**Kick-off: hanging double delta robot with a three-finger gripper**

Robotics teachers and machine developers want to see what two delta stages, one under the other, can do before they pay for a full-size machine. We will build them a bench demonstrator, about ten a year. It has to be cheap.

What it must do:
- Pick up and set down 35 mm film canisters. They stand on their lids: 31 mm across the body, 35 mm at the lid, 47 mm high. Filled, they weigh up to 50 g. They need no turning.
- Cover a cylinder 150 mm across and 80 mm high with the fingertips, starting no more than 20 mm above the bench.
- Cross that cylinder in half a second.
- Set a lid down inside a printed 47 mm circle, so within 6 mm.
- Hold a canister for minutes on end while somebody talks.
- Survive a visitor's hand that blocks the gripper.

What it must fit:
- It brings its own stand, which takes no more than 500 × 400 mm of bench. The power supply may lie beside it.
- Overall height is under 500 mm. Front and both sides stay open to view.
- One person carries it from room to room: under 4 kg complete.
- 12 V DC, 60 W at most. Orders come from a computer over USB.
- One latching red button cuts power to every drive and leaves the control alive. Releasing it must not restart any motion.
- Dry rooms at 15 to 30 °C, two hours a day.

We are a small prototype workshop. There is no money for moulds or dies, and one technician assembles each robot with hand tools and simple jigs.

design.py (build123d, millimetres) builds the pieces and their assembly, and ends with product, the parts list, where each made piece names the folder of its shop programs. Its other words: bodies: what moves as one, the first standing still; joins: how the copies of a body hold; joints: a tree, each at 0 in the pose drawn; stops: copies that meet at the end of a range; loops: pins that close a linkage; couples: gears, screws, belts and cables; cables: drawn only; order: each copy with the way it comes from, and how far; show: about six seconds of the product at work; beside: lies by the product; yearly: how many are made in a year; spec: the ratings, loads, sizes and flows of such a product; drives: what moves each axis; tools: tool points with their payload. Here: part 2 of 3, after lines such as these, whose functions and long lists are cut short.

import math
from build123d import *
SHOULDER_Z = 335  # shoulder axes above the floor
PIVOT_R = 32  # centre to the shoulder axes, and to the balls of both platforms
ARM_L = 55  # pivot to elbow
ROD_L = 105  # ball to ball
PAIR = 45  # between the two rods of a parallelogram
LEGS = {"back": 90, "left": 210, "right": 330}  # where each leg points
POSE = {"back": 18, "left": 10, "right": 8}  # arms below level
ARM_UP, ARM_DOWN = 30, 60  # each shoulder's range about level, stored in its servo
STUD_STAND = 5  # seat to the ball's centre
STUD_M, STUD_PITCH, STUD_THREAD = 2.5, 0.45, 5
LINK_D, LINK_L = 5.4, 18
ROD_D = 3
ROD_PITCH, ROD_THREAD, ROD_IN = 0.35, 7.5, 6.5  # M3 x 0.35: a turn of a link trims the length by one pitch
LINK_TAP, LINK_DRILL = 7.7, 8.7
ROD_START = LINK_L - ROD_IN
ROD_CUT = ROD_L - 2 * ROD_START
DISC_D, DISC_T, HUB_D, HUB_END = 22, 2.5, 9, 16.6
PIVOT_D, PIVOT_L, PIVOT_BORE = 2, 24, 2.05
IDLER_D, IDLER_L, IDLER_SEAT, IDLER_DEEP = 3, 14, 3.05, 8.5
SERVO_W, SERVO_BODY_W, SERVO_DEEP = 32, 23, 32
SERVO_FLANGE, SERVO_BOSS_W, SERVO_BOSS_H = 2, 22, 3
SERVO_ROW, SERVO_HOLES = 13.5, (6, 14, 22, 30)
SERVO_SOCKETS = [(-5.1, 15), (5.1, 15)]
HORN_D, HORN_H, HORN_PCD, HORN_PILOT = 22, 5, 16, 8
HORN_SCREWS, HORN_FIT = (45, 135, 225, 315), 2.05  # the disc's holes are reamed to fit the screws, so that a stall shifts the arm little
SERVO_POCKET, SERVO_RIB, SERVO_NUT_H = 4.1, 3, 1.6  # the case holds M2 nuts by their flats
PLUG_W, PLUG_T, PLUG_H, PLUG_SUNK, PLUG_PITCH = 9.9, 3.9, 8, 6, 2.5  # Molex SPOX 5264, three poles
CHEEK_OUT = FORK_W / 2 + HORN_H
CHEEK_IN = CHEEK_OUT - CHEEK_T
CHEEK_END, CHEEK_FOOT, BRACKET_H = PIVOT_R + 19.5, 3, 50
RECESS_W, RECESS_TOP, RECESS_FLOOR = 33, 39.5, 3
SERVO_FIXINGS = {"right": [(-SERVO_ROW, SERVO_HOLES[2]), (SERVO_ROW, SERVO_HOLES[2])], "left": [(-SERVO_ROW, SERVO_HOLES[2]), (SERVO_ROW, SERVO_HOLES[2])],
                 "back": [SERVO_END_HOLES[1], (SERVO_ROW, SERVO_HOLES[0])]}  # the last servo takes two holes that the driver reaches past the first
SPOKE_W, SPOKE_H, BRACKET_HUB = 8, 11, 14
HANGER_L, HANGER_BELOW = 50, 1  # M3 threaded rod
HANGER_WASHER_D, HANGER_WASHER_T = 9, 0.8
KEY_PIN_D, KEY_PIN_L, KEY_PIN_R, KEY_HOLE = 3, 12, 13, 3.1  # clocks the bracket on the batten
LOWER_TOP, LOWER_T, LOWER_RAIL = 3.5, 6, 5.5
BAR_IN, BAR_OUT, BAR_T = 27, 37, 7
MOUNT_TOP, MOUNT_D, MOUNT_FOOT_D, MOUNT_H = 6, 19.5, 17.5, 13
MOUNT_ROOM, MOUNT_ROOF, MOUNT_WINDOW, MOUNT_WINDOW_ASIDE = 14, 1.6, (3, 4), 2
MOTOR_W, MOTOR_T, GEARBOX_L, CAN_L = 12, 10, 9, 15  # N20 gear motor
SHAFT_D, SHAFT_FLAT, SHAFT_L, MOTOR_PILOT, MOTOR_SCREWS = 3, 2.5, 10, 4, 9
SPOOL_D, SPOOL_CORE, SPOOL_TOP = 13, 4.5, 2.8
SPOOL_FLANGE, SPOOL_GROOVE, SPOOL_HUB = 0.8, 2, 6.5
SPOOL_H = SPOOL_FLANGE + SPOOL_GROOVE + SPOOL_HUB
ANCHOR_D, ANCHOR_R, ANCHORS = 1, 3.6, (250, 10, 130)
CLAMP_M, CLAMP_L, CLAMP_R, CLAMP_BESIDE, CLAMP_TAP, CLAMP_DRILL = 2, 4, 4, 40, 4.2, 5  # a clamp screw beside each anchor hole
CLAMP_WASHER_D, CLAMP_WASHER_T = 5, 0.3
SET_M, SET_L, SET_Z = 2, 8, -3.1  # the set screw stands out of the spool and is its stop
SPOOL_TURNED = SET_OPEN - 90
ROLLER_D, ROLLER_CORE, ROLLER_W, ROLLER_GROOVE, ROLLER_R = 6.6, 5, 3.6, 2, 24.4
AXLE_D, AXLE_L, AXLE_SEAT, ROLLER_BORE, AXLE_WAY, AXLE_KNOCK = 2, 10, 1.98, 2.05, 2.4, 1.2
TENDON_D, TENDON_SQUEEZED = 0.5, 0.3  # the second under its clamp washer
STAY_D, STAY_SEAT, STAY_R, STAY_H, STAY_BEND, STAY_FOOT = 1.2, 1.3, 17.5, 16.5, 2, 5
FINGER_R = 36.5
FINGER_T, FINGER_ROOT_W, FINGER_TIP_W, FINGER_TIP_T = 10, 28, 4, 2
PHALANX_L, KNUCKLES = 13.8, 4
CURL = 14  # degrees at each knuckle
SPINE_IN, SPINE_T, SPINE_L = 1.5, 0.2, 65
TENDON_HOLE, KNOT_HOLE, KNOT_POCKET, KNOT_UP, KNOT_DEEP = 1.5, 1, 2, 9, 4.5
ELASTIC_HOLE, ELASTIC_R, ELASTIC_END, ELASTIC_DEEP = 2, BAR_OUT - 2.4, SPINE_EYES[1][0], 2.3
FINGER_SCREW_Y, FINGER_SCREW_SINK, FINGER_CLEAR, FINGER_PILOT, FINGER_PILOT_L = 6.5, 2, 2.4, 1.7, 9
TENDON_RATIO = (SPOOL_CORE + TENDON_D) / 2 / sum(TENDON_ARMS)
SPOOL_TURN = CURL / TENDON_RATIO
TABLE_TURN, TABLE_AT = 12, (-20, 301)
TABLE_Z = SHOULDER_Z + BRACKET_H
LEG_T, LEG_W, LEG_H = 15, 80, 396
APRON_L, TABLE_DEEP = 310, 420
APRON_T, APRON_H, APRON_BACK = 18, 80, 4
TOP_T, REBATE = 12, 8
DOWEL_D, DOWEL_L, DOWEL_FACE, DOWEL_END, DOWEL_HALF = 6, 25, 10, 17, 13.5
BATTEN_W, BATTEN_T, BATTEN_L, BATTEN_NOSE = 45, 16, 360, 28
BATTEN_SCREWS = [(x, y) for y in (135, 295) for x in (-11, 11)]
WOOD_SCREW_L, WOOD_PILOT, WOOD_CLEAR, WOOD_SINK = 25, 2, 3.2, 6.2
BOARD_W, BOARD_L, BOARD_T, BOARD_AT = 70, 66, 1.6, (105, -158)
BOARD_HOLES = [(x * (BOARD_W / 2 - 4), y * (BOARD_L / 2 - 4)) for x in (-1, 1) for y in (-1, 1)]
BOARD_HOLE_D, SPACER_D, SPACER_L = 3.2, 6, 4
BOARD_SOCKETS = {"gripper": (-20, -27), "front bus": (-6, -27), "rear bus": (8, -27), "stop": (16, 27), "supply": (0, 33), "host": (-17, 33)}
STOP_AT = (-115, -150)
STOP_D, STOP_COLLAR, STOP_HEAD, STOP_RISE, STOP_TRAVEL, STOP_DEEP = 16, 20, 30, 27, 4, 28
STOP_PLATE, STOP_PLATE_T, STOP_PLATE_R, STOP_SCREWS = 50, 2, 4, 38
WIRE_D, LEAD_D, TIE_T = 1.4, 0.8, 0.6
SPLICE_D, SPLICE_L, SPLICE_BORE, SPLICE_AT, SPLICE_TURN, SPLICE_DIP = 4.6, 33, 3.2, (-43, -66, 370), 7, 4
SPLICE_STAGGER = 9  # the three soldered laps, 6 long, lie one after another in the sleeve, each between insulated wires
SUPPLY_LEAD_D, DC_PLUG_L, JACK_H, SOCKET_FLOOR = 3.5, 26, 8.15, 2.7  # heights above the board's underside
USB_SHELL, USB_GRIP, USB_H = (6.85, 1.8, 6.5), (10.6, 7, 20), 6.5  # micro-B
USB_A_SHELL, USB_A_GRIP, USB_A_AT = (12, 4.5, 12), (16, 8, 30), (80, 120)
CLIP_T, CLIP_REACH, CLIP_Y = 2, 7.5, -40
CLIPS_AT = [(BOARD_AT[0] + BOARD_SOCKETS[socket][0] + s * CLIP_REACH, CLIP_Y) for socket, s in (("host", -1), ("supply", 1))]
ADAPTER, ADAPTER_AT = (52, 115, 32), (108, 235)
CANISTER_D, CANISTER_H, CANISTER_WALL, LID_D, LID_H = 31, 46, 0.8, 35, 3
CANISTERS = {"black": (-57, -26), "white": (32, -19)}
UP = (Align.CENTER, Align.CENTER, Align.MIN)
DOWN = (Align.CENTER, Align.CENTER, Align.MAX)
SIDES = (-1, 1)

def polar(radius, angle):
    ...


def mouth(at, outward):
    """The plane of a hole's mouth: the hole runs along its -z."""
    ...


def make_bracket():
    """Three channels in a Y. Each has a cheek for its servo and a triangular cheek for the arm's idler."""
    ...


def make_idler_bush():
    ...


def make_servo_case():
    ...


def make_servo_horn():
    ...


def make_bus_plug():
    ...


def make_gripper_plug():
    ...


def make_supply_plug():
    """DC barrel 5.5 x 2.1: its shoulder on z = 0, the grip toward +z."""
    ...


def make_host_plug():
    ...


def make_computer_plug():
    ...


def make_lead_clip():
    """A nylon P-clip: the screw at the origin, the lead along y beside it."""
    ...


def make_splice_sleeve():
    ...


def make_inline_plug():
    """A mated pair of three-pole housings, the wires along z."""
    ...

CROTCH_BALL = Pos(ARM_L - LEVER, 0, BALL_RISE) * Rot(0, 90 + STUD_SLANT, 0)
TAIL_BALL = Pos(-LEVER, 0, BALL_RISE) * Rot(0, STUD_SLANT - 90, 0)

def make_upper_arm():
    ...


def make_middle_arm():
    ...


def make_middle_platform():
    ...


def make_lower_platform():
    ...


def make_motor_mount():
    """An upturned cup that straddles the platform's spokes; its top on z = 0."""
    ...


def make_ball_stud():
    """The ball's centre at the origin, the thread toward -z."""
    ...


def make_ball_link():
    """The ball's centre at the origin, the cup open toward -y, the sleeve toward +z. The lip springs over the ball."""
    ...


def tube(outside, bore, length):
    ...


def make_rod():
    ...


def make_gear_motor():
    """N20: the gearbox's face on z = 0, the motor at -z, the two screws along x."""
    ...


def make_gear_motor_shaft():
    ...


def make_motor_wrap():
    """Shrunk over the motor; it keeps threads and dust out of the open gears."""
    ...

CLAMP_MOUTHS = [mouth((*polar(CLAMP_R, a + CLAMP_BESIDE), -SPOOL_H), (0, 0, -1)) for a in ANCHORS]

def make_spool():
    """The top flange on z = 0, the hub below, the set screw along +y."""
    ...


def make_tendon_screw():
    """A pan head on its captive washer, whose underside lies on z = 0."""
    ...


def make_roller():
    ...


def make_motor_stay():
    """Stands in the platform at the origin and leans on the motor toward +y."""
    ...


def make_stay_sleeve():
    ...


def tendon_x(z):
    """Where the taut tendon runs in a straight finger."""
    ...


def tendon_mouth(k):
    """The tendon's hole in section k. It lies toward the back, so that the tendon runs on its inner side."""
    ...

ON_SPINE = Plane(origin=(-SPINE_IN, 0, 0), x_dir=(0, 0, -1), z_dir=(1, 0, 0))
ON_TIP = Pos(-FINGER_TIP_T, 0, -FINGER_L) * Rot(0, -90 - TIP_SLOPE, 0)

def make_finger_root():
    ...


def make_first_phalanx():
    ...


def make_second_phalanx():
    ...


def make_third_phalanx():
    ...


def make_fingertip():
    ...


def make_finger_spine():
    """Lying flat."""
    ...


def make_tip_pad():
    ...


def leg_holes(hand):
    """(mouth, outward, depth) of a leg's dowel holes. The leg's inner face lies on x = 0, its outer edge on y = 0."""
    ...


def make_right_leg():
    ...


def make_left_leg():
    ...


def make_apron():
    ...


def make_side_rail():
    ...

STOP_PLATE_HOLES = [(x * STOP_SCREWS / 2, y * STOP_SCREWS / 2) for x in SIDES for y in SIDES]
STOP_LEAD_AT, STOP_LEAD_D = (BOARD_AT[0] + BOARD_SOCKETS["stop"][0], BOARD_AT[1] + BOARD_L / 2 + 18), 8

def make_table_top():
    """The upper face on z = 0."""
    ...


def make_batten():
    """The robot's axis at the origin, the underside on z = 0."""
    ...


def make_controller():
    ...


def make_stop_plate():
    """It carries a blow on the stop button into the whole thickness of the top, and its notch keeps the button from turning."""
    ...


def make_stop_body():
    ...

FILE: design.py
def make_stop_head():
    with BuildPart() as head:
        with Locations((0, 0, STOP_RISE)):
            Cylinder(STOP_HEAD / 2, 14, align=DOWN)
        fillet(edges().group_by(Axis.Z)[-1], 7)
        fillet(edges().group_by(Axis.Z)[0], 1.5)
        with Locations((0, 0, STOP_TRAVEL)):
            Cylinder(6.55, 20, align=UP)
    return head.part


def make_stop_nut():
    with BuildPart() as ring:
        with BuildSketch(Plane.XY.offset(-STOP_PLATE_T)):
            Circle(STOP_COLLAR / 2)
            with PolarLocations(STOP_COLLAR / 2, 12):
                Circle(1, mode=Mode.SUBTRACT)
            Circle(STOP_D / 2, mode=Mode.SUBTRACT)
        extrude(amount=-4)
    return ring.part


def make_stop_contacts():
    with BuildPart() as contacts:
        with BuildSketch(Plane.XY.offset(-9.5)):
            RectangleRounded(STOP_COLLAR, STOP_COLLAR, 2)
        extrude(amount=-6)
        with Locations((0, 0, -STOP_DEEP)):
            Box(17.3, 17.8, STOP_DEEP - 15.5, align=UP)
            with GridLocations(0, 13, 1, 2):
                Box(2.8, 0.5, 6, align=DOWN)  # solder tabs
    return contacts.part


def make_power_adapter():
    with BuildPart() as adapter:
        Box(*ADAPTER, align=UP)
        fillet(edges(), 4)
        with Locations(mouth((0, ADAPTER[1] / 2, ADAPTER[2] / 2), (0, 1, 0))):
            Cone(4, 2.5, 12, align=UP)  # strain relief
        with Locations(mouth((0, -ADAPTER[1] / 2, ADAPTER[2] / 2), (0, -1, 0))), GridLocations(0, 8.6, 1, 2):
            Cylinder(4.5, 14, align=DOWN, mode=Mode.SUBTRACT)  # IEC C8 inlet
    return adapter.part


def make_canister():
    """Upside down: the mouth on z = 0."""
    with BuildPart() as can:
        Cylinder(CANISTER_D / 2, CANISTER_H, align=UP)
        fillet(edges().group_by(Axis.Z)[-1], 1.5)
        Cylinder(CANISTER_D / 2 - CANISTER_WALL, CANISTER_H - 2, align=UP, mode=Mode.SUBTRACT)
        with Locations((0, 0, CANISTER_H)):
            Cone(5, 7, 0.8, align=DOWN, mode=Mode.SUBTRACT)
    return can.part


def make_canister_lid():
    with BuildPart() as lid:
        Cylinder(LID_D / 2, LID_H + 1, align=UP)
        fillet(edges().filter_by(GeomType.CIRCLE), 0.6)
        with Locations((0, 0, 1)):
            Cylinder(CANISTER_D / 2, LID_H, align=UP, mode=Mode.SUBTRACT)
    return lid.part


def make_lead_tie():
    """Twine round a rod at the origin and the lead beside it, toward +x."""
    with BuildPart() as tie:
        with BuildSketch():
            with Locations((LEAD_D / 2, 0)):
                SlotOverall(ROD_D + LEAD_D + 2 * TIE_T, ROD_D + 2 * TIE_T)
                SlotOverall(ROD_D + LEAD_D, ROD_D, mode=Mode.SUBTRACT)
            with Locations((ROD_D / 2 + LEAD_D + TIE_T, 0)):  # the knot's ends
                Rectangle(TIE_T, 6)
        extrude(amount=0.75, both=True)
    return tie.part


# ---------------------------------------------------------------- standard fasteners

def cap_screw(d, length, head, key):
    with BuildPart() as screw:
        Cylinder(head / 2, d, align=UP)
        Cylinder(d / 2, length, align=DOWN)
        chamfer(edges().group_by(Axis.Z)[0] + edges().group_by(Axis.Z)[-1], d / 10)
        with BuildSketch(Plane.XY.offset(d)):
            RegularPolygon(key / 2, 6, major_radius=False)
        extrude(amount=-0.55 * d, mode=Mode.SUBTRACT)
    return screw.part


def pan_screw(d, length, head, high, point=0.0):
    with BuildPart() as screw:
        Cylinder(head / 2, high, align=UP)
        fillet(edges().group_by(Axis.Z)[-1], high / 2)
        Cylinder(d / 2, length - point, align=DOWN)
        if point:
            with Locations((0, 0, -length)):
                Cone(d / 10, d / 2, point, align=UP)
        with Locations((0, 0, high)), PolarLocations(0, 2, angular_range=180):
            Box(head / 2, d / 5, high / 2, align=DOWN, mode=Mode.SUBTRACT)
    return screw.part


def wood_screw(d, length):
    with BuildPart() as screw:
        with BuildSketch(Plane.XZ):
            Polygon((0, 0), (0, -length), (0.1, -length), (d / 2, 1.2 * d - length), (d / 2, -d / 2), (d, 0), align=None)
        revolve(axis=Axis.Z)
        with PolarLocations(0, 2, angular_range=180):
            Box(d, d / 5, d / 3, align=DOWN, mode=Mode.SUBTRACT)
    return screw.part


def hex_nut(d, flats, high, collar=0.0):
    with BuildPart() as nut:
        with BuildSketch():
            RegularPolygon(flats / 2, 6, major_radius=False, rotation=30)
            Circle(d / 2, mode=Mode.SUBTRACT)
        extrude(amount=high)
        if collar:  # holds the nylon ring
            with Locations((0, 0, high)):
                Cylinder(0.95 * flats / 2, collar, align=UP)
            Hole(d / 2)
    return nut.part


def pin(d, length):
    with BuildPart() as piece:
        Cylinder(d / 2, length, align=UP)
        chamfer(edges().filter_by(GeomType.CIRCLE), d / 10)
    return piece.part


def threaded_rod(d, length):
    with BuildPart() as piece:
        Cylinder(d / 2, length, align=DOWN)
        chamfer(edges().filter_by(GeomType.CIRCLE), d / 10)
    return piece.part


def set_screw(d, length):
    with BuildPart() as screw:
        Cylinder(d / 2, length, align=DOWN)
        chamfer(edges().group_by(Axis.Z)[0], d / 8)
        with BuildSketch():
            RegularPolygon(0.45, 6, major_radius=False)
        extrude(amount=-1.2, mode=Mode.SUBTRACT)
    return screw.part


# ---------------------------------------------------------------- the pose

def elbow_offset(leg, angle):
    return Vector(ARM_L, 0, 0).rotate(Axis.Y, angle).rotate(Axis.Z, LEGS[leg])


def stage_drop(angles):
    """From one stage's centre to the next: the point that lies a rod's length from all three elbows."""
    a, b, c = (elbow_offset(leg, angles[leg]) for leg in LEGS)
    u, v = b - a, c - a
    n = u.cross(v)
    centre = a + (v.cross(n) * u.dot(u) + n.cross(u) * v.dot(v)) / (2 * n.dot(n))
    return centre - n.normalized() * math.sqrt(ROD_L ** 2 - (centre - a).length ** 2)


def arm_angles(gripper):
    """The shoulders' angles that bring the lower platform's centre to that point."""
    angles = {}
    for leg, turn in LEGS.items():
        d = ((Vector(gripper) - Vector(0, 0, SHOULDER_Z)) / 2).rotate(Axis.Z, -turn)
        bend = math.acos((d.dot(d) + ARM_L ** 2 - ROD_L ** 2) / (2 * ARM_L * math.hypot(d.X, d.Z)))
        angles[leg] = math.degrees(math.atan2(-d.Z, d.X) - bend)
    return angles


def point(place, x=0.0, y=0.0, z=0.0):
    return (place * Pos(x, y, z)).position


def way(place, x=0.0, y=0.0, z=0.0):
    return point(place, x, y, z) - place.position


DROP = stage_drop(POSE)
BASE = Pos(0, 0, SHOULDER_Z)
MIDDLE = BASE * Pos(DROP)
LOWER = MIDDLE * Pos(DROP)
TURN = {leg: Rot(0, 0, a) for leg, a in LEGS.items()}
UPPER_ARM = {leg: BASE * TURN[leg] * Pos(PIVOT_R, 0, 0) * Rot(0, POSE[leg], 0) for leg in LEGS}
MIDDLE_ARM = {leg: Pos(DROP) * UPPER_ARM[leg] for leg in LEGS}
ON_CHEEK = Pos(0, CHEEK_OUT, 0) * Rot(90, 0, 0)
SERVO = {leg: BASE * TURN[leg] * Pos(PIVOT_R, 0, 0) * ON_CHEEK for leg in LEGS}
HORN = {leg: UPPER_ARM[leg] * ON_CHEEK for leg in LEGS}
FINGER = {leg: LOWER * TURN[leg] * Pos(FINGER_R, 0, LOWER_TOP - BAR_T) for leg in LEGS}
MOTOR = LOWER * Pos(0, 0, MOUNT_TOP) * Rot(0, 0, 90) * Rot(180, 0, 0)
SPOOL = LOWER * Pos(0, 0, SPOOL_TOP) * Rot(0, 0, SPOOL_TURNED)
ROLLER = {leg: LOWER * TURN[leg] * Pos(ROLLER_R, 0, 0) * Rot(90, 0, 0) for leg in LEGS}
BATTEN = Rot(0, 0, TABLE_TURN) * Pos(0, 0, TABLE_Z)
TABLE = Rot(0, 0, TABLE_TURN) * Pos(*TABLE_AT)
TABLE_TOP = TABLE * Pos(0, 0, TABLE_Z)
TABLE_ENDS = [TABLE * Rot(0, 0, a) for a in (0, 180)]
TABLE_LEGS = {hand: [end * Pos(hand * APRON_L / 2, -TABLE_DEEP / 2) for end in TABLE_ENDS] for hand in SIDES}
BOARD = TABLE_TOP * Pos(*BOARD_AT, SPACER_L)
STOP = TABLE_TOP * Pos(*STOP_AT, STOP_PLATE_T)
PLUGS = [("left", 1), ("back", 0), ("back", 1), ("right", 1)]
PLUG = [SERVO[leg] * Pos(*SERVO_SOCKETS[k], PLUG_SUNK - SERVO_DEEP) * Rot(0, 180, 0) for leg, k in PLUGS]
PLUG += [BOARD * Pos(*BOARD_SOCKETS[socket], SOCKET_FLOOR) for socket in ("front bus", "rear bus")]
DC_PLUG = BOARD * Pos(*BOARD_SOCKETS["supply"], JACK_H) * Rot(-90, 0, 0) * Pos(0, 0, 2.5)
HOST_PLUG = BOARD * Pos(*BOARD_SOCKETS["host"], USB_H) * Rot(-90, 0, 0) * Pos(0, 0, 2)
COMPUTER_PLUG = TABLE_TOP * Pos(*USB_A_AT, USB_A_GRIP[1] / 2) * Rot(90, 0, 0)
CLIPS = [TABLE_TOP * Pos(*at) * Rot(0, 0, turn) for at, turn in zip(CLIPS_AT, (0, 180))]
SPLICE = Pos(SPLICE_AT) * Rot(0, 0, SPLICE_TURN) * Rot(0, -90 - SPLICE_DIP, 0)
INLINE = SPLICE * Pos(-6, 0, SPLICE_L - 2 * PLUG_H)
SUPPLY = TABLE * Pos(*ADAPTER_AT)
DOWELS = [leg * mouth(at, outward).location * Pos(0, 0, 1 - depth if depth > DOWEL_FACE else -depth)
          for hand in SIDES for leg in TABLE_LEGS[hand] for at, outward, depth in leg_holes(hand)]


def side_stud(place, x, side):
    return place * Pos(x, side * PAIR / 2, 0) * Rot(-90 * side, 0, 0)


# Every ball stud as (body, piece that it is screwed into, place)
STUDS = {}
for n, leg in enumerate(LEGS, 1):
    for s in SIDES:
        STUDS["upper elbow", leg, s] = (f"upper arm {leg}", f"Upper arm-{n}", side_stud(UPPER_ARM[leg], ARM_L, s))
        STUDS["middle platform", leg, s] = ("middle platform", "Middle platform-1", side_stud(MIDDLE * TURN[leg], PIVOT_R, s))
        STUDS["lower elbow", leg, s] = (f"middle arm {leg}", f"Middle arm-{n}", side_stud(MIDDLE_ARM[leg], ARM_L, s))
        STUDS["lower platform", leg, s] = ("lower platform", "Lower platform-1", side_stud(LOWER * TURN[leg], PIVOT_R, s))
    STUDS["crotch", leg, 0] = (f"upper arm {leg}", f"Upper arm-{n}", UPPER_ARM[leg] * CROTCH_BALL)
    STUDS["tail", leg, 0] = (f"middle arm {leg}", f"Middle arm-{n}", MIDDLE_ARM[leg] * TAIL_BALL)
    STUDS["spare", leg, 0] = (f"middle arm {leg}", f"Middle arm-{n}", MIDDLE_ARM[leg] * CROTCH_BALL)

# Every rod as (its upper stud, its lower stud)
HAND = {-1: "a", 1: "b"}
RODS = {f"upper rod {leg} {HAND[s]}": (("upper elbow", leg, s), ("middle platform", leg, s)) for leg in LEGS for s in SIDES}
RODS |= {f"coupling rod {leg}": (("crotch", leg, 0), ("tail", leg, 0)) for leg in LEGS}
RODS |= {f"lower rod {leg} {HAND[s]}": (("lower elbow", leg, s), ("lower platform", leg, s)) for leg in LEGS for s in SIDES}


def rod_place(upper, lower):
    """At the upper ball, z down the rod, y as near to the stud's axis as the rod allows."""
    stud = STUDS[upper][2]
    along = STUDS[lower][2].position - stud.position
    return Plane(origin=stud.position, x_dir=way(stud, z=1).cross(along), z_dir=along).location


ROD = {name: rod_place(*ends) for name, ends in RODS.items()}
# Each cup opens toward its stud, and a coupling rod's two studs point opposite ways
LINKS = [place * end for name, place in ROD.items() for end in (Pos(), Pos(0, 0, ROD_L) * (Rot(180, 0, 0) if name.startswith("coupling") else Rot(0, 180, 0)))]
FIXINGS = [SERVO[leg] * Pos(x, y) * Rot(0, 0, (0 if x > 0 else 180) if abs(x) == SERVO_ROW else 90) for leg in LEGS for x, y in SERVO_FIXINGS[leg]]  # x leads out of the nut's pocket
TENDON_SCREWS = [SPOOL * m.location * Pos(0, 0, TENDON_SQUEEZED) for m in CLAMP_MOUTHS]
TIES = [("upper rod left a", ROD_L - LINK_L - 5), ("lower rod left a", LINK_L + 5), ("lower rod left a", ROD_L - LINK_L - 9)]
TIE = [ROD[rod] * Pos(0, 0, z) for rod, z in TIES]

if __name__ == "__main__":
    servo_case, servo_horn, bus_plug, idler_bush = make_servo_case(), make_servo_horn(), make_bus_plug(), make_idler_bush()
    upper_arm, middle_arm, ball_stud, ball_link, rod = make_upper_arm(), make_middle_arm(), make_ball_stud(), make_ball_link(), make_rod()
    roller, tip_pad, lead_tie = make_roller(), make_tip_pad(), make_lead_tie()
    blocks = [make_finger_root(), make_first_phalanx(), make_second_phalanx(), make_third_phalanx(), make_fingertip()]
    finger_spine, tendon_screw, lead_clip = make_finger_spine(), make_tendon_screw(), make_lead_clip()
    right_leg, left_leg, apron, side_rail = make_right_leg(), make_left_leg(), make_apron(), make_side_rail()
    canister, canister_lid = make_canister(), make_canister_lid()
    servo_screw, servo_nut, horn_screw = cap_screw(2, 8, 3.8, 1.5), hex_nut(2, 4, SERVO_NUT_H), pan_screw(2, 6, 4, 1.6)
    motor_screw, finger_screw, board_screw = pan_screw(1.6, 3, 3.2, 1.3), pan_screw(2.2, 13, 4.2, 1.8, 1.8), pan_screw(2.9, 16, 5.5, 2.4, 2.3)
    idler_pin, pivot_pin, axle, dowel = pin(IDLER_D, IDLER_L), pin(PIVOT_D, PIVOT_L), pin(AXLE_D, AXLE_L), pin(DOWEL_D, DOWEL_L)
    batten_screw, top_screw, spacer = wood_screw(3, WOOD_SCREW_L), pan_screw(2.9, 13, 5.5, 2.4, 2.3), tube(SPACER_D, BOARD_HOLE_D, SPACER_L)

    assembly = Compound(children=[
        *[place * left_leg for place in TABLE_LEGS[-1]],  # Left leg
        *[place * right_leg for place in TABLE_LEGS[1]],  # Right leg
        *[end * Pos(0, APRON_BACK + (APRON_T - TABLE_DEEP) / 2, TABLE_Z - APRON_H) * apron for end in TABLE_ENDS],  # Apron
        *[end * Pos((APRON_L + LEG_T) / 2, 0, TABLE_Z - APRON_H) * Rot(0, 0, 90) * side_rail for end in TABLE_ENDS],  # Side rail
        *[place * dowel for place in DOWELS],  # Dowel
        TABLE_TOP * make_table_top(),  # Table top-1
        BATTEN * make_batten(),  # Batten-1
        *[BATTEN * Pos(x, y, -TOP_T) * Rot(180, 0, 0) * batten_screw for x, y in BATTEN_SCREWS],  # Batten screw
        BASE * make_bracket(),  # Bracket-1
        BASE * Pos(0, -KEY_PIN_R, BRACKET_H - KEY_PIN_L / 2) * pin(KEY_PIN_D, KEY_PIN_L),  # Key pin-1
        BASE * Pos(0, 0, BRACKET_H - SPOKE_H - HANGER_BELOW + HANGER_L) * threaded_rod(3, HANGER_L),  # Hanger rod-1
        BATTEN * Pos(0, 0, BATTEN_T) * tube(HANGER_WASHER_D, 3.2, HANGER_WASHER_T),  # Hanger washer-1
        BASE * Pos(0, 0, BRACKET_H - SPOKE_H) * hex_nut(3, 5.5, 2.4),  # Hanger nut-1
        BATTEN * Pos(0, 0, BATTEN_T + HANGER_WASHER_T) * hex_nut(3, 5.5, 2.4, collar=1.6),  # Hanger lock nut-1
        *[BASE * TURN[leg] * Pos(PIVOT_R, -CHEEK_IN, 0) * Rot(-90, 0, 0) * idler_bush for leg in LEGS],  # Idler bush
        *[SERVO[leg] * servo_case for leg in LEGS],  # Servo case
        *[HORN[leg] * servo_horn for leg in LEGS],  # Servo horn
        *[place * Pos(0, 0, RECESS_FLOOR) * servo_screw for place in FIXINGS],  # Servo screw
        *[place * Pos(0, 0, -SERVO_FLANGE - SERVO_NUT_H) * Rot(0, 0, 30) * servo_nut for place in FIXINGS],  # Servo nut
        *[place * bus_plug for place in PLUG],  # Bus plug
        SPLICE * make_splice_sleeve(),  # Splice sleeve-1
        INLINE * make_inline_plug(),  # Inline plug-1
        *[UPPER_ARM[leg] * upper_arm for leg in LEGS],  # Upper arm
        *[HORN[leg] * Pos(*polar(HORN_PCD / 2, a), HORN_H + DISC_T) * horn_screw for leg in LEGS for a in HORN_SCREWS],  # Horn screw
        *[UPPER_ARM[leg] * Pos(0, IDLER_DEEP - HUB_END, 0) * Rot(90, 0, 0) * idler_pin for leg in LEGS],  # Idler pin
        MIDDLE * make_middle_platform(),  # Middle platform-1
        *[MIDDLE_ARM[leg] * middle_arm for leg in LEGS],  # Middle arm
        *[MIDDLE * TURN[leg] * Pos(PIVOT_R, PIVOT_L / 2, 0) * Rot(90, 0, 0) * pivot_pin for leg in LEGS],  # Pivot pin
        *[place * ball_stud for _, _, place in STUDS.values()],  # Ball stud
        *[place * Pos(0, 0, ROD_START) * rod for place in ROD.values()],  # Rod
        *[place * ball_link for place in LINKS],  # Ball link
        *[place * lead_tie for place in TIE],  # Lead tie
        LOWER * make_lower_platform(),  # Lower platform-1
        LOWER * Pos(0, 0, MOUNT_TOP) * make_motor_mount(),  # Motor mount-1
        MOTOR * make_gear_motor(),  # Gear motor-1
        MOTOR * Rot(0, 0, -SPOOL_TURNED - 90) * make_gear_motor_shaft(),  # Gear motor shaft-1
        *[MOTOR * Pos(s * MOTOR_SCREWS / 2, 0, MOUNT_ROOF) * motor_screw for s in SIDES],  # Motor screw
        MOTOR * Pos(0, 0, -GEARBOX_L - CAN_L) * make_motor_wrap(),  # Motor wrap-1
        LOWER * Pos(0, -STAY_R, LOWER_TOP) * make_motor_stay(),  # Motor stay-1
        LOWER * Pos(0, -STAY_R, LOWER_TOP) * make_stay_sleeve(),  # Stay sleeve-1
        SPOOL * make_spool(),  # Spool-1
        SPOOL * Pos(0, SHAFT_FLAT - SHAFT_D / 2 + SET_L, SET_Z - SPOOL_TOP) * Rot(-90, 0, 0) * set_screw(SET_M, SET_L),  # Spool screw-1
        *[place * tendon_screw for place in TENDON_SCREWS],  # Tendon screw
        *[ROLLER[leg] * roller for leg in LEGS],  # Roller
        *[ROLLER[leg] * Pos(0, 0, -AXLE_L / 2) * axle for leg in LEGS],  # Roller axle
        *[FINGER[leg] * blocks[0] for leg in LEGS],  # Finger root
        *[FINGER[leg] * blocks[1] for leg in LEGS],  # First phalanx
        *[FINGER[leg] * blocks[2] for leg in LEGS],  # Second phalanx
        *[FINGER[leg] * blocks[3] for leg in LEGS],  # Third phalanx
        *[FINGER[leg] * blocks[4] for leg in LEGS],  # Fingertip
        *[FINGER[leg] * ON_SPINE.location * Pos(0, 0, -SPINE_T / 2) * finger_spine for leg in LEGS],  # Finger spine
        *[FINGER[leg] * ON_TIP * tip_pad for leg in LEGS],  # Tip pad
        *[FINGER[leg] * Pos(-FINGER_T / 2, s * FINGER_SCREW_Y, BAR_T - FINGER_SCREW_SINK) * finger_screw for leg in LEGS for s in SIDES],  # Finger screw
        BOARD * make_controller(),  # Controller-1
        *[BOARD * Pos(x, y, -SPACER_L) * spacer for x, y in BOARD_HOLES],  # Board spacer
        *[BOARD * Pos(x, y, BOARD_T) * board_screw for x, y in BOARD_HOLES],  # Board screw
        BOARD * Pos(*BOARD_SOCKETS["gripper"], SOCKET_FLOOR) * make_gripper_plug(),  # Gripper plug-1
        DC_PLUG * make_supply_plug(),  # Supply plug-1
        HOST_PLUG * make_host_plug(),  # Host plug-1
        COMPUTER_PLUG * make_computer_plug(),  # Computer plug-1
        *[place * lead_clip for place in CLIPS],  # Lead clip
        *[place * Pos(0, 0, CLIP_T) * top_screw for place in CLIPS],  # Clip screw
        STOP * Pos(0, 0, -STOP_PLATE_T) * make_stop_plate(),  # Stop plate-1
        *[STOP * Pos(x, y) * top_screw for x, y in STOP_PLATE_HOLES],  # Stop plate screw
        STOP * make_stop_body(),  # Stop button body-1
        STOP * make_stop_head(),  # Stop button head-1
        STOP * make_stop_nut(),  # Stop button nut-1
        STOP * make_stop_contacts(),  # Stop button contacts-1
        SUPPLY * make_power_adapter(),  # Power adapter-1
        Pos(*CANISTERS["black"], 1) * canister,  # Black canister-1
        Pos(*CANISTERS["black"]) * canister_lid,  # Grey lid-1
        Pos(*CANISTERS["white"], 1) * canister,  # White canister-1
        Pos(*CANISTERS["white"]) * canister_lid,  # White lid-1
    ])


# ---------------------------------------------------------------- the product

def xyz(v):
    return [round(c, 4) for c in v]


def copies(name, *numbers):
    return [f"{name}-{n}" for n in numbers]


def made(name, material, finish, **more):
    return {name: {"folder": name.lower().replace(" ", "_"), "material": material, "finish": finish, **more}}


def thread(male, d, pitch, start, end):
    return {"male": male, "d": d, "pitch": pitch, "from": xyz(start), "to": xyz(end)}


GREY, DARK_GREY, BLACK, WHITE = "#b4b4ac plastic", "#6e6c62 plastic", "#17171a plastic", "#ece8dc plastic"
LINE = "white cord"  # braided fishing line
AX12 = "bus servo Dynamixel AX-12A, 12 V, 1.5 N m stall, 254:1"
N20 = "micro metal gear motor N20, 12 V, 30 rpm"
USB_LEAD = "USB 2.0 lead, A to micro-B, 0.3 m"
E_STOP = "emergency stop button 16 mm, 30 mm head, twist release, 1 NC 5 A, with locating lug"
FILM_CAN = "35 mm film canister with lid"
BLOCKS = ["Finger root", "First phalanx", "Second phalanx", "Third phalanx", "Fingertip"]
STUD = {key: f"Ball stud-{n}" for n, key in enumerate(STUDS, 1)}
NUMBER = {leg: n for n, leg in enumerate(LEGS, 1)}

pieces = {
    **made("Left leg", "pine", "cherry"), **made("Right leg", "pine", "cherry"),  # a tinted oil gives the colour
    **made("Apron", "pine", "pine"), **made("Side rail", "pine", "pine"),
    **made("Table top", "plywood", "plywood"), **made("Batten", "spruce", "spruce"),
    **made("Bracket", "PLA", GREY), **made("Upper arm", "PLA", GREY), **made("Middle arm", "PLA", GREY),
    **made("Middle platform", "PLA", GREY), **made("Lower platform", "PETG", GREY), **made("Motor mount", "PETG", GREY),
    **made("Idler bush", "acetal (POM)", WHITE), **made("Stop plate", "aluminium 5052-H32", "yellow paint"),
    **made("Rod", "aluminium 7075-T6", "#e8e6e4 paint",
           threads=[thread(True, ROD_D, ROD_PITCH, (0, 0, z), (0, 0, z + ROD_THREAD)) for z in (0, ROD_CUT - ROD_THREAD)]),
    **made("Ball link", "PA12", "#b9b8b0 plastic", threads=[thread(False, ROD_D, ROD_PITCH, (0, 0, LINK_L), (0, 0, LINK_L - LINK_TAP))]),
    **made("Spool", "aluminium 6061-T6", "aluminium"), **made("Roller", "aluminium 6061-T6", "aluminium"),
    **made("Motor stay", "stainless steel 304", "stainless steel"), **made("Stay sleeve", "PVC", "#d04a38 plastic"),
    **{k: v for name in BLOCKS for k, v in made(name, "PLA", DARK_GREY).items()},
    **made("Finger spine", "stainless spring steel 301", "stainless steel", flexible=True),
    **made("Tip pad", "rubber", "#c4c2b4 plastic"),  # clear polyurethane rubber
    **made("Controller", "FR4", "#16202c plastic"),
    "Servo case": {"bought": AX12, "material": "pa6", "finish": BLACK, "grams": 52},
    "Servo horn": {"bought": AX12, "material": "pa6", "finish": BLACK, "grams": 2.6,
                   "threads": [thread(False, 2, 0.4, (*polar(HORN_PCD / 2, a), HORN_H), (*polar(HORN_PCD / 2, a), 0.3)) for a in (45, 135, 225, 315)]},
    "Bus plug": {"bought": "crimp plug Molex SPOX 5264, 3 poles, 3 A", "material": "pa6", "finish": WHITE, "grams": 0.4},
    "Gripper plug": {"bought": "crimp plug Molex SPOX 5264, 2 poles, 3 A", "material": "pa6", "finish": WHITE, "grams": 0.3},
    "Supply plug": {"bought": "moulded DC barrel plug 5.5 x 2.1, 5 A, on the adapter's lead", "material": "PVC", "finish": BLACK, "grams": 4},
    "Host plug": {"bought": f"moulded micro-B plug of a {USB_LEAD}", "material": "PVC", "finish": BLACK, "grams": 2},
    "Computer plug": {"bought": f"moulded A plug of a {USB_LEAD}", "material": "PVC", "finish": BLACK, "grams": 5},
    "Lead clip": {"bought": "nylon P-clip for 3.5 mm cable", "material": "pa6", "finish": WHITE, "grams": 0.4},
    "Ball stud": {"bought": "model-car ball stud 4.8, neck 2.5, thread M2.5 x 5", "material": "steel", "finish": "chrome", "grams": 0.7,
                  "threads": [thread(True, STUD_M, -STUD_PITCH, (0, 0, -STUD_STAND), (0, 0, -STUD_STAND - STUD_THREAD))]},
    "Tendon screw": {"bought": "pan head screw M2 x 4 with captive plain washer (ISO 10644)", "material": "steel", "finish": "zinc steel", "grams": 0.22,
                     "threads": [thread(True, CLAMP_M, 0.4, (0, 0, 0), (0, 0, CLAMP_WASHER_T - CLAMP_L))]},
    "Gear motor": {"bought": N20, "material": "steel", "finish": "zinc steel", "grams": 8.5,
                   "threads": [thread(False, 1.6, 0.35, (s * MOTOR_SCREWS / 2, 0, 0), (s * MOTOR_SCREWS / 2, 0, -1.5)) for s in SIDES]},
    "Gear motor shaft": {"bought": N20, "material": "steel", "finish": "steel", "grams": 1.5},
    "Motor wrap": {"bought": "PVC heat-shrink sleeve 15 mm, cut to 24", "material": "PVC", "finish": "#869a74 plastic", "grams": 0.4},
    "Splice sleeve": {"bought": "polyolefin heat-shrink sleeve 6 mm, cut to 33", "material": "HDPE", "finish": "#22a896 plastic", "grams": 0.3},
    "Inline plug": {"bought": "wire-to-wire plug and socket, 3 poles, 2.5 pitch, 3 A", "material": "pa6", "finish": WHITE, "grams": 0.9},
    "Power adapter": {"bought": "desktop power adapter 12 V 5 A 60 W, class II, short-circuit proof, DC plug 5.5 x 2.1", "material": "ABS", "finish": BLACK, "grams": 260},
    "Lead tie": {"bought": "nylon lacing twine 0.6 mm", "material": "pa6", "finish": WHITE, "grams": 0.03, "flexible": True},
    "Stop button body": {"bought": E_STOP, "material": "pa6", "finish": "black plastic", "grams": 5, "threads": [thread(True, STOP_D, 1, (0, 0, -9.5), (0, 0, -0.5))]},
    "Stop button head": {"bought": E_STOP, "material": "pa6", "finish": "red plastic", "grams": 6},
    "Stop button nut": {"bought": E_STOP, "material": "pa6", "finish": "grey plastic", "grams": 1.5, "threads": [thread(False, STOP_D, 1, (0, 0, -5.9), (0, 0, -2))]},
    "Stop button contacts": {"bought": E_STOP, "material": "pa6", "finish": "grey plastic", "grams": 5},
    "Black canister": {"bought": FILM_CAN, "material": "HDPE", "finish": "#101012 plastic", "grams": 4.5, "prop": True},
    "Grey lid": {"bought": FILM_CAN, "material": "HDPE", "finish": "#77746c plastic", "grams": 1.6, "prop": True},
    "White canister": {"bought": FILM_CAN, "material": "HDPE", "finish": "#c4c6d2 plastic", "grams": 4.5, "prop": True},
    "White lid": {"bought": FILM_CAN, "material": "HDPE", "finish": "#c4c2c4 plastic", "grams": 1.6, "prop": True},
    "Dowel": {"bought": "beech joiner's pin, 6 across, 25 long", "material": "beech", "finish": "beech", "grams": 0.47},
    "Board spacer": {"bought": "round spacer M3 x 4, bore 3.2, outside 6, nylon", "material": "pa6", "finish": WHITE, "grams": 0.09},
    "Batten screw": {"bought": "WOOD 3x25"}, "Board screw": {"bought": "TAPPING 2.9x16"}, "Clip screw": {"bought": "TAPPING 2.9x13"}, "Finger screw": {"bought": "TAPPING 2.2x13"},
    "Stop plate screw": {"bought": "TAPPING 2.9x13"},
    "Hanger rod": {"bought": "ROD M3x50"}, "Hanger lock nut": {"bought": "ISO10511 M3"},
    "Hanger washer": {"bought": "large or penny washer ISO7093 M3, 9 x 0.8, zinc steel", "material": "steel", "finish": "zinc steel", "grams": 0.35},
    "Hanger nut": {"bought": "ISO4032 M3"},  # this nut and the servo, horn, motor and spool screws go in with thread locker
    "Servo screw": {"bought": "ISO4762 M2x8"}, "Servo nut": {"bought": "ISO4032 M2"}, "Horn screw": {"bought": "ISO7045 M2x6"},
    "Motor screw": {"bought": "ISO7045 M1.6x3"}, "Spool screw": {"bought": "ISO4026 M2x8"},
    "Key pin": {"bought": "ISO2338 3x12"}, "Idler pin": {"bought": "ISO2338 3x14"},
    "Pivot pin": {"bought": "ISO2338 2x24"}, "Roller axle": {"bought": "ISO2338 2x10"},
}

bodies = {"frame": ["Bracket-1"], "middle platform": ["Middle platform-1", *copies("Pivot pin", 1, 2, 3)],
          "lower platform": ["Lower platform-1", "Motor mount-1", "Gear motor-1", "Motor wrap-1", "Motor stay-1", "Stay sleeve-1", *copies("Motor screw", 1, 2),
                             *copies("Roller axle", 1, 2, 3), *copies("Finger root", 1, 2, 3), *copies("Finger spine", 1, 2, 3), *copies("Finger screw", *range(1, 7))],
          "spool": ["Gear motor shaft-1", "Spool-1", "Spool screw-1", *copies("Tendon screw", 1, 2, 3)], "stop head": ["Stop button head-1"]}
joins = [["Key pin-1", "Bracket-1", "glue"], ["Motor mount-1", "Lower platform-1", "glue"],
         ["Motor wrap-1", "Gear motor-1", "crimp"],  # shrunk on with heat
         ["Motor stay-1", "Lower platform-1", "glue"], ["Stay sleeve-1", "Motor stay-1", "glue"],
         *[["Table top-1", apron, "glue"] for apron in copies("Apron", 1, 2)],
         *[[f"Bus plug-{k}", f"Servo case-{NUMBER[leg]}", "press"] for k, (leg, _) in enumerate(PLUGS, 1)]]  # a friction lock that lets go by hand
joints, loops, couples, stops = [], [], [], []

# Each leg has four dowels: two into an apron, two into a side rail
TABLE_JOINTS = [("Left leg-1", "Apron-1", "Side rail-2"), ("Left leg-2", "Apron-2", "Side rail-1"),
                ("Right leg-1", "Apron-1", "Side rail-1"), ("Right leg-2", "Apron-2", "Side rail-2")]
for k, (table_leg, apron_copy, rail_copy) in enumerate(TABLE_JOINTS):
    for j, board_copy in enumerate((apron_copy, apron_copy, rail_copy, rail_copy), 1):
        joins += [[f"Dowel-{4 * k + j}", table_leg, "glue"], [f"Dowel-{4 * k + j}", board_copy, "glue"]]

for leg, n in NUMBER.items():
    bodies[f"upper arm {leg}"] = [f"Upper arm-{n}", f"Servo horn-{n}", f"Idler pin-{n}", *copies("Horn screw", *range(4 * n - 3, 4 * n + 1))]
    bodies[f"middle arm {leg}"] = [f"Middle arm-{n}"]
    joins += [[f"Idler bush-{n}", "Bracket-1", "press"],  # the arm's hub keeps its flange from backing out
              [f"Pivot pin-{n}", "Middle platform-1", "press"],  # only a push fit: the two ball studs shut it in
              [f"Idler pin-{n}", f"Upper arm-{n}", "glue"], [f"Roller axle-{n}", "Lower platform-1", "press"]]
    joints.append({"name": f"shoulder {leg}", "type": "hinge", "on": "frame", "moves": f"upper arm {leg}", "at": xyz(UPPER_ARM[leg].position),
                   "axis": xyz(way(TURN[leg], y=1)), "range": [-ARM_UP - POSE[leg], ARM_DOWN - POSE[leg]]})
for key, (body, _, _) in STUDS.items():
    bodies[body].append(STUD[key])

for n, (name, (upper, lower)) in enumerate(RODS.items(), 1):
    bodies[name] = [f"Rod-{n}", *copies("Ball link", 2 * n - 1, 2 * n)]
    (above, _, top), (below, _, foot) = STUDS[upper], STUDS[lower]
    joints.append({"name": f"{name} elbow", "type": "ball", "on": above, "moves": name, "at": xyz(top.position), "axis": xyz(way(top, z=1))})
    if name.endswith("back a"):
        joints.append({"name": f"{name} foot", "type": "ball", "on": name, "moves": below, "at": xyz(foot.position), "axis": xyz(way(foot, z=1))})
    else:
        loops.append({"type": "ball", "between": [name, below], "at": xyz(foot.position), "axis": xyz(way(foot, z=1))})
    if name == "upper rod back a":
        joints += [{"name": f"middle pivot {leg}", "type": "hinge", "on": "middle platform", "moves": f"middle arm {leg}",
                    "at": xyz(MIDDLE_ARM[leg].position), "axis": xyz(way(TURN[leg], y=1))} for leg in LEGS]
for k, (name, _) in enumerate(TIES, 1):
    bodies[name].append(f"Lead tie-{k}")
    joins.append([f"Lead tie-{k}", bodies[name][0], "tie"])

joints.append({"name": "grip", "type": "hinge", "on": "lower platform", "moves": "spool", "at": xyz(SPOOL.position), "axis": [0, 0, -1], "range": [0, round(SPOOL_TURN, 1)]})
stops.append({"joint": "grip", "at": 0, "between": ["Spool screw-1", "Lower platform-1"]})
FINGER_BODIES = {leg: ["lower platform", *[f"finger {leg} {k}" for k in range(1, KNUCKLES + 1)]] for leg in LEGS}
for leg, n in NUMBER.items():
    bodies[f"roller {leg}"] = [f"Roller-{n}"]
    joints.append({"name": f"roller {leg}", "type": "hinge", "on": "lower platform", "moves": f"roller {leg}", "at": xyz(ROLLER[leg].position), "axis": xyz(way(ROLLER[leg], z=1))})
    for k in range(1, KNUCKLES + 1):
        knuckle, block = f"knuckle {leg} {k}", f"{BLOCKS[k]}-{n}"
        bodies[FINGER_BODIES[leg][k]] = [block] if k < KNUCKLES else [block, f"Tip pad-{n}"]
        joints.append({"name": knuckle, "type": "hinge", "on": FINGER_BODIES[leg][k - 1], "moves": FINGER_BODIES[leg][k],
                       "at": xyz(point(FINGER[leg], -SPINE_IN, 0, -k * PHALANX_L)), "axis": xyz(way(TURN[leg], y=1)), "range": [0, CURL], "flexes": f"Finger spine-{n}"})
        stops += [{"joint": knuckle, "at": end, "between": [block, f"{BLOCKS[k - 1]}-{n}"]} for end in (0, CURL)]
        couples.append({"follows": knuckle, "drive": "grip", "ratio": round(TENDON_RATIO, 4), "cable": True})
    joins += [[f"Finger spine-{n}", f"Finger root-{n}", "glue"], [f"Finger spine-{n}", f"Fingertip-{n}", "glue"], [f"Tip pad-{n}", f"Fingertip-{n}", "glue"]]
joints.append({"name": "stop", "type": "slide", "on": "frame", "moves": "stop head", "at": xyz(point(STOP, z=STOP_RISE)), "axis": [0, 0, -1], "range": [0, STOP_TRAVEL]})


def cable(d, finish, *stops):
    """A smooth run through (body, point) stops; a third item sets the direction there."""
    through = []
    for k, (body, at, *heading) in enumerate(stops):
        before, after = Vector(stops[max(k - 1, 0)][1]), Vector(stops[min(k + 1, len(stops) - 1)][1])
        chord = sum(((b - a).normalized() for a, b in ((before, Vector(at)), (Vector(at), after)) if (b - a).length), Vector())
        through.append([body, xyz(at), xyz((Vector(heading[0]) if heading else chord).normalized())])
    return {"d": d, "finish": finish, "through": through}


def tendon(leg, anchor):
    """From its clamp screw under the spool, round the core, over the roller and down through the finger to a knot behind the pad.
    With the spool on its stop and the finger straight, it is drawn taut and clamped; it is set again the same way."""
    lobe, core, rim = LOWER * TURN[leg], (SPOOL_CORE + TENDON_D) / 2, (ROLLER_CORE + TENDON_D) / 2
    groove, leaves = SPOOL_TOP - SPOOL_FLANGE - SPOOL_GROOVE / 2, LEGS[leg] - 90 - SPOOL_TURNED
    screw = SPOOL * Rot(0, 0, anchor + CLAMP_BESIDE) * Pos(CLAMP_R, 0, -SPOOL_H - TENDON_D / 2)
    turn = [("spool", point(screw, *polar((CLAMP_M + TENDON_D) / 2, a)), way(screw, *polar(1, a - 90))) for a in (180, 90, 0)]
    holes = [(body, point(FINGER[leg], tendon_x(z), 0, z)) for k, body in enumerate(FINGER_BODIES[leg][:-1]) for z in (-k * PHALANX_L - 1, 3 - (k + 1) * PHALANX_L)]
    tip, entry = FINGER_BODIES[leg][-1], FINGER[leg] * tendon_mouth(KNUCKLES).location
    return cable(TENDON_D, LINE, *turn, ("spool", point(SPOOL, *polar(ANCHOR_R, anchor), 0.5 - SPOOL_H), (0, 0, 1)),
                 ("spool", point(SPOOL, *polar(ANCHOR_R, anchor), -SPOOL_FLANGE - SPOOL_GROOVE), (0, 0, 1)),
                 *[("spool", point(SPOOL, *polar(core, a), groove - SPOOL_TOP), way(SPOOL, *polar(1, a + 90))) for a in (anchor + 20, leaves - 3)],
                 ("lower platform", point(lobe, 0, -core, groove), way(lobe, x=1)),
                 ("lower platform", point(lobe, ROLLER_R, 0, rim), way(lobe, x=1)), ("lower platform", point(lobe, ROLLER_R + rim), (0, 0, -1)), *holes,
                 *[(tip, point(entry, z=-z), (0, 0, -1)) for z in (1, KNOT_DEEP - 0.5)])


def elastic(leg):
    """Stretched down the finger's back; with the spine it straightens the finger."""
    lobe = LOWER * TURN[leg]
    back = [(body, point(FINGER[leg], 0.4, 0, -(k + 0.5) * PHALANX_L), (0, 0, -1)) for k, body in enumerate(FINGER_BODIES[leg][:-1])]
    tip = [(FINGER_BODIES[leg][-1], point(FINGER[leg], x, 0, z), heading)
           for x, z, heading in ((0.4, 2 - ELASTIC_END, (0, 0, -1)), (0.5 - ELASTIC_DEEP, -ELASTIC_END, way(lobe, x=-1)))]
    return cable(0.7, "white rubber", ("lower platform", point(lobe, ELASTIC_R, 0, LOWER_TOP - 1), (0, 0, 1)), ("lower platform", point(lobe, BAR_OUT - 0.8, 0, LOWER_TOP + 1.2), way(lobe, x=1)),
                 ("lower platform", point(lobe, BAR_OUT + 0.5, 0, LOWER_TOP - 1), (0, 0, -1)), *back, *tip)


def on_frame(*points):
    return [("frame", Vector(p)) for p in points]


def on_board(socket, offset):
    """Down into one of the controller's upright sockets."""
    x, y = BOARD_SOCKETS[socket]
    return "frame", point(BOARD, x + offset, y, SOCKET_FLOOR + PLUG_H - 2.5), (0, 0, -1)


def at_plug(plug, pole, sense):
    """A pole of a servo's plug; sense is 1 on the way out, -1 on the way in."""
    return "frame", point(plug, pole * PLUG_PITCH, 0, PLUG_H - 2.5), way(plug, z=sense)


def ribbon(pole, spread, *points):
    """One of three wires that lie side by side."""
    return on_frame(*[Vector(p) + Vector(spread).normalized() * WIRE_D * pole for p in points])


def bus_wires(pole):
    """Ground, 12 V and data: the front bus to the left servo, the rear bus to the back servo and on to the right one."""
    x, y = polar(0.82, 120 * pole)
    along, lap = way(SPLICE, z=1), point(SPLICE, x, y, SPLICE_L / 2 + pole * SPLICE_STAGGER)
    return [
        cable(WIRE_D, BLACK, at_plug(PLUG[0], pole, 1), *ribbon(pole, (-1, 0, -1), (-1, -77, 355), (-10, -81, 363), (-22, -76, 370), (-33, -69, 373)),
              ("frame", point(SPLICE, x, y, 0), along), ("frame", lap, along)),
        cable(WIRE_D, WHITE, ("frame", lap, along), ("frame", point(SPLICE, x, y, SPLICE_L), along),
              ("frame", point(SPLICE, -3, pole * 1.5, SPLICE_L + 6), way(SPLICE, x=-1)), ("frame", point(INLINE, 0, pole * PLUG_PITCH, 2 * PLUG_H), -along),
              ("frame", point(INLINE, 0, pole * PLUG_PITCH, PLUG_H), -along)),
        cable(WIRE_D, WHITE, ("frame", point(INLINE, 0, pole * PLUG_PITCH, PLUG_H), -along), ("frame", point(INLINE, 0, pole * PLUG_PITCH, 0), -along),
              *ribbon(pole, (1, 0, 0.3), (-53, -56, 368), (-72, -32, 378), (-63, 20, 392), (-39, 70, 408), (-9, 108, 415), (25, 126, 414)), on_board("front bus", pole * PLUG_PITCH)),
        cable(WIRE_D, WHITE, at_plug(PLUG[2], pole, 1), *ribbon(pole, (0, 1, 0.4), (-70, 39, 357), (-74, 52, 384), (-52, 80, 405), (-15, 108, 408), (40, 136, 409)),
              on_board("rear bus", pole * PLUG_PITCH)),
        cable(WIRE_D, WHITE, at_plug(PLUG[1], pole, 1), *ribbon(pole, (0, 1, -1), (-65, 25, 357), (-52, 17, 377), (-31, 0, 398), (-7, -10, 413), (19, -4, 421), (41, 12, 424), (64, 33, 410)),
              *ribbon(pole, (1, -0.6, 0), (78, 48, 389), (79, 53, 371), (69, 45, 354)), at_plug(PLUG[3], pole, -1)),
    ]


def lead_tail(side):
    """Where the gripper's lead leaves the last tie and crosses to the motor, in its red sleeve."""
    return [("lower platform", point(LOWER, x, y + side * LEAD_D / 2, z)) for x, y, z in ((-37, 10, 11), (-22, 4, 21), (-8, 0, 32))]


def gripper_lead(side, finish):
    """Down the far rods of the left leg, with a loop at each joint."""
    upper, lower, arm = "upper rod left a", "lower rod left a", MIDDLE_ARM["left"]
    beside = [(rod, point(ROD[rod], ROD_D / 2 + LEAD_D / 2, side * LEAD_D / 2, z), way(ROD[rod], z=1)) for rod, z in ((upper, TIES[0][1] - 25), *TIES)]
    x, y = BOARD_SOCKETS["gripper"]
    return cable(LEAD_D, finish, ("frame", point(BOARD, x + side * PLUG_PITCH / 2, y, SOCKET_FLOOR + PLUG_H - 2.5), (0, 0, 1)),
                 *on_frame(*[(px, py + side * LEAD_D / 2, pz) for px, py, pz in ((28, 112, 405), (-12, 70, 404), (-36, 32, 403), (-76, 14, 396), (-92, 8, 368), (-72, 6, 346), (-48, 9, 334), (-42, 14, 316), (-52, 4, 302))]),
                 (upper, point(ROD[upper], 2, 5 + side * LEAD_D / 2, 44)), *beside[:2], ("middle arm left", point(arm, 10, -28 + side * LEAD_D / 2, -8)), ("middle arm left", point(arm, 28, -30 + side * LEAD_D / 2, -21)),
                 ("middle arm left", point(arm, 49, -31 + side * LEAD_D / 2, -9)), *beside[2:],
                 ("lower platform", point(LOWER, -50, 11 + side * LEAD_D / 2, 12)), *lead_tail(side), ("lower platform", point(MOTOR, 4 * side, 0, -GEARBOX_L - CAN_L - 2.5)))


def stop_wire(side):
    x, y = BOARD_SOCKETS["stop"]
    hole = Vector(*STOP_LEAD_AT) + Vector(side, 0)
    return cable(1.8, "#c0281e plastic", ("frame", point(BOARD, x + 2.5 * side, y + 2, BOARD_T + 4), way(BOARD, y=1)),
                 ("frame", point(TABLE_TOP, hole.X, hole.Y, 0), (0, 0, -1)), ("frame", point(TABLE_TOP, hole.X, hole.Y, -TOP_T), (0, 0, -1)),
                 ("frame", point(TABLE_TOP, hole.X - 30, hole.Y - side, -35)), ("frame", point(STOP, 30, 6.5 * side, -STOP_DEEP - 18)),
                 ("frame", point(STOP, 0, 6.5 * side, -STOP_DEEP - 5), (0, 0, 1)))


def in_clip(clip):
    """Through a P-clip, toward the table's front."""
    forward = way(TABLE, y=-1)
    return [("frame", point(clip, CLIP_REACH, 0, (CLIP_T + SUPPLY_LEAD_D) / 2) + forward * y, forward) for y in (-8, 8)]


def supply_lead():
    back, across = TABLE_DEEP / 2, ADAPTER_AT[0]
    return cable(SUPPLY_LEAD_D, BLACK, ("frame", point(SUPPLY, 0, ADAPTER[1] / 2 + 12, ADAPTER[2] / 2), way(SUPPLY, y=1)),
                 *on_frame(*[point(TABLE, px, py, pz) for px, py, pz in ((across + 10, back + 112, 45), (across + 28, back + 50, 200), (across + 28, back + 10, TABLE_Z - 15),
                                                                         (across + 20, back - 12, TABLE_Z + 6), (across, 60, TABLE_Z + 2.5))]),
                 *in_clip(CLIPS[1]), *[("frame", point(DC_PLUG, z=z), way(DC_PLUG, z=-1)) for z in (DC_PLUG_L + 2, 2)])


def host_lead():
    return cable(SUPPLY_LEAD_D, BLACK, *[("frame", point(COMPUTER_PLUG, z=USB_A_GRIP[2] + z), way(COMPUTER_PLUG, z=1)) for z in (-7, 2)],
                 *in_clip(CLIPS[0]), *[("frame", point(HOST_PLUG, z=USB_GRIP[2] + z), way(HOST_PLUG, z=-1)) for z in (2, -7)])


# Supply rails
#   12 V, 5 A: power adapter, supply lead, jack J1, 5 A fuse; feeds the Arduino Nano Every and the stop button (terminal J2, two 0.75 mm2 wires)
#   12 V motors, 4.6 A at stall: from the stop button's NC contact (it carries 5 A), so pressing it cuts all four drives and leaves the logic on
#   5 V, 60 mA: the Nano's regulator; feeds the half-duplex buffer 74LVC2G241
# Loads
#   left servo, 1.5 A at stall: its own driver and potentiometer; front bus J3, three 0.33 mm2 wires through the inline plug and the splice
#   back and right servo, 3 A at stall together: rear bus J4 to the back servo, chained on to the right one
#   gripper motor, 60 ohm: H-bridge DRV8871 and 120 ohm in series, which hold a stall of any length to 67 mA, 0.27 W and 0.9 N a fingertip;
#     socket J5, two 0.08 mm2 wires down the left leg. A1 reads the drop on that resistor: a stall on opening is the spool's stop, one on closing is the grip
#   stop button: read through a divider on the motors' rail at A0; after its release nothing moves until the start button SW1 on the board is pressed
#   host: the Nano's micro-B socket at the board's rear edge, and the USB lead; the servo bus has a serial port of its own. There are no brakes or fans
cables = [*[wire for pole in (-1, 0, 1) for wire in bus_wires(pole)], gripper_lead(-1, WHITE), gripper_lead(1, BLACK), cable(2.4, "#c84a38 plastic", *lead_tail(0)),
          *[stop_wire(side) for side in SIDES], supply_lead(), host_lead(),
          *[tendon(leg, anchor) for leg, anchor in zip(LEGS, ANCHORS)], *[elastic(leg) for leg in LEGS]]


def put(names, direction, travel, **more):
    return {"put": [names] if isinstance(names, str) else names, "from": xyz(direction), "travel": travel, **more}


def first(name):
    return {"put": [name]}


def screw_in(*kinds):
    return [put(STUD[key], way(place, z=1), 8) for key, (_, _, place) in STUDS.items() if key[:2] in kinds or key[0] in kinds]


def side_frame(rail, front, back):
    """A side rail between two legs; front and back count the legs as in TABLE_JOINTS."""
    steps = [first(rail)]
    for k, s in ((front, -1), (back, 1)):
        steps += [put(copies("Dowel", 4 * k + 3, 4 * k + 4), way(TABLE, y=s), 20), put(TABLE_JOINTS[k][0], way(TABLE, y=s), 20)]
    inward = way(TABLE, x=-1 if rail.endswith("1") else 1)
    return {"group": rail.lower(), "steps": steps + [put(copies("Dowel", *[4 * k + j for k in (front, back) for j in (1, 2)]), inward, 20)]}


def servo_group(leg):
    n, out = NUMBER[leg], way(TURN[leg], y=-1)
    return {"group": f"servo {leg}", "steps": [
        {"put": [f"Servo case-{n}", f"Servo horn-{n}"]}, put(f"Upper arm-{n}", out, 20), put(copies("Horn screw", *range(4 * n - 3, 4 * n + 1)), out, 10),
        put(f"Idler pin-{n}", out, 12), *screw_in(("crotch", leg)), put(STUD["upper elbow", leg, -1], out, 8), put(STUD["upper elbow", leg, 1], -out, 8),
        *[put(f"Servo nut-{k}", way(FIXINGS[k - 1], x=1), 8) for k in (2 * n - 1, 2 * n)]]}


def hang_servo(leg):
    n, behind = NUMBER[leg], way(TURN[leg], y=1)
    return [{"put": [f"@servo {leg}"], "path": [xyz(behind * 6), [0, 0, -60]]}, put(copies("Servo screw", 2 * n - 1, 2 * n), -behind, 10)]


def rod_group(name):
    rod_copy, top, foot = bodies[name][:3]
    return {"group": name, "steps": [first(rod_copy), put(top, way(ROD[name], z=-1), 12), put(foot, way(ROD[name], z=1), 12)]}


def snap_on(name):
    if name.startswith("coupling"):  # its two studs point opposite ways
        return {"put": [f"@{name}"], "turn": {"at": xyz(point(ROD[name], z=ROD_L / 2)), "axis": xyz(way(ROD[name], x=1)), "angle": 6},
                "path": [xyz(way(ROD[name] * Rot(6, 0, 0), z=-16)), xyz(way(TURN[RODS[name][0][1]], x=90))]}
    return put(f"@{name}", way(STUDS[RODS[name][0]][2], z=1), 8)


def finger_group(leg):
    """The blocks are threaded on the spine from its narrow end, and drawn up heel to heel."""
    n = NUMBER[leg]
    blocks = [put(f"{block}-{n}", (0, 0, -1), round(SPINE_L + 3 - k * PHALANX_L)) for k, block in enumerate(BLOCKS)]
    return {"group": f"finger {leg}", "steps": [first(f"Finger spine-{n}"), *blocks, put(f"Tip pad-{n}", way(FINGER[leg] * ON_TIP, z=1), 5)]}


ABOVE, BELOW = (0, 0, 1), (0, 0, -1)
table_steps = [
    side_frame("Side rail-1", 2, 1), side_frame("Side rail-2", 0, 3),
    first("@side rail-1"), put(copies("Apron", 1, 2), way(TABLE, x=-1), 30), put("@side rail-2", way(TABLE, x=-1), 30),
    put("Table top-1", ABOVE, 40), put("Batten-1", ABOVE, 30), put(copies("Batten screw", 1, 2, 3, 4), BELOW, 30),
]
robot_steps = [
    first("Bracket-1"), put("Key pin-1", ABOVE, 10), *[put(f"Idler bush-{n}", way(TURN[leg], y=1), 8) for leg, n in NUMBER.items()],
    put("Hanger nut-1", BELOW, 10), put("Hanger rod-1", ABOVE, 14),
    *[servo_group(leg) for leg in LEGS], *[step for leg in SERVO_FIXINGS for step in hang_servo(leg)],
    *[rod_group(name) for name in RODS],
    {"group": "middle stage", "steps": [
        first("Middle platform-1"),
        *[step for leg, n in NUMBER.items() for step in (
            {"group": f"middle arm {leg}", "steps": [first(f"Middle arm-{n}"), *screw_in(("tail", leg), ("spare", leg), ("lower elbow", leg))]},
            put(f"@middle arm {leg}", ABOVE, 20), put(f"Pivot pin-{n}", way(TURN[leg], y=1), 30))],
        *screw_in("middle platform")]},
    snap_on("upper rod back a"), put("@middle stage", way(TURN["back"], y=1), 8),
    *[snap_on(name) for name in RODS if not name.startswith("lower") and name != "upper rod back a"],
    {"group": "gripper drive", "steps": [
        {"put": ["Gear motor-1", "Gear motor shaft-1"]}, put("Motor wrap-1", ABOVE, 30), put("Motor mount-1", BELOW, 20), put(copies("Motor screw", 1, 2), BELOW, 20),
        put("Spool-1", BELOW, 15), put("Spool screw-1", way(SPOOL, y=1), 12), put(copies("Tendon screw", 1, 2, 3), BELOW, 8)]},
    *[finger_group(leg) for leg in LEGS],
    {"group": "gripper", "steps": [
        first("Lower platform-1"),
        *[step for leg, n in NUMBER.items() for step in (
            {"put": [f"Roller-{n}"], "path": [xyz(way(TURN[leg], x=-8)), [0, 0, 12]]}, put(f"Roller axle-{n}", way(TURN[leg], y=1), 26))],
        *screw_in("lower platform"), put("@gripper drive", ABOVE, 20),
        {"group": "stay", "steps": [first("Motor stay-1"), put("Stay sleeve-1", BELOW, 22)]}, put("@stay", ABOVE, 30),
        *[put(f"@finger {leg}", BELOW, 10) for leg in LEGS], put(copies("Finger screw", *range(1, 7)), ABOVE, 16)]},
    snap_on("lower rod back a"), put("@gripper", way(TURN["back"], y=1), 8),
    *[snap_on(name) for name in RODS if name.startswith("lower") and name != "lower rod back a"],
]
order = [
    *table_steps, {"group": "robot", "steps": robot_steps}, put("@robot", BELOW, 42), put("Hanger washer-1", ABOVE, 30), put("Hanger lock nut-1", ABOVE, 30),
    put(copies("Board spacer", 1, 2, 3, 4), ABOVE, 10), put("Controller-1", ABOVE, 20), put(copies("Board screw", 1, 2, 3, 4), ABOVE, 20),
    put("Stop plate-1", ABOVE, 10), put(copies("Stop plate screw", 1, 2, 3, 4), ABOVE, 16),
    put(["Stop button body-1", "Stop button head-1"], ABOVE, 20), put("Stop button nut-1", BELOW, 20), put("Stop button contacts-1", BELOW, 20),
    *[put(f"Bus plug-{k}", way(place, z=1), 10) for k, place in enumerate(PLUG, 1)],
    put("Gripper plug-1", ABOVE, 10), put("Supply plug-1", way(DC_PLUG, z=1), 12), put("Host plug-1", way(HOST_PLUG, z=1), 12), put("Computer plug-1", ABOVE, 10),
    put(copies("Lead clip", 1, 2), ABOVE, 10), put(copies("Clip screw", 1, 2), ABOVE, 16),
    put(["Splice sleeve-1", "Inline plug-1"], (0, -1, 0), 20), {"put": copies("Lead tie", 1, 2, 3), "in_place": "tied"}, put("Power adapter-1", way(TABLE, y=1), 130),
    put(["Grey lid-1", "White lid-1"], (0, -1, 0), 60), put(["Black canister-1", "White canister-1"], ABOVE, 4),
]
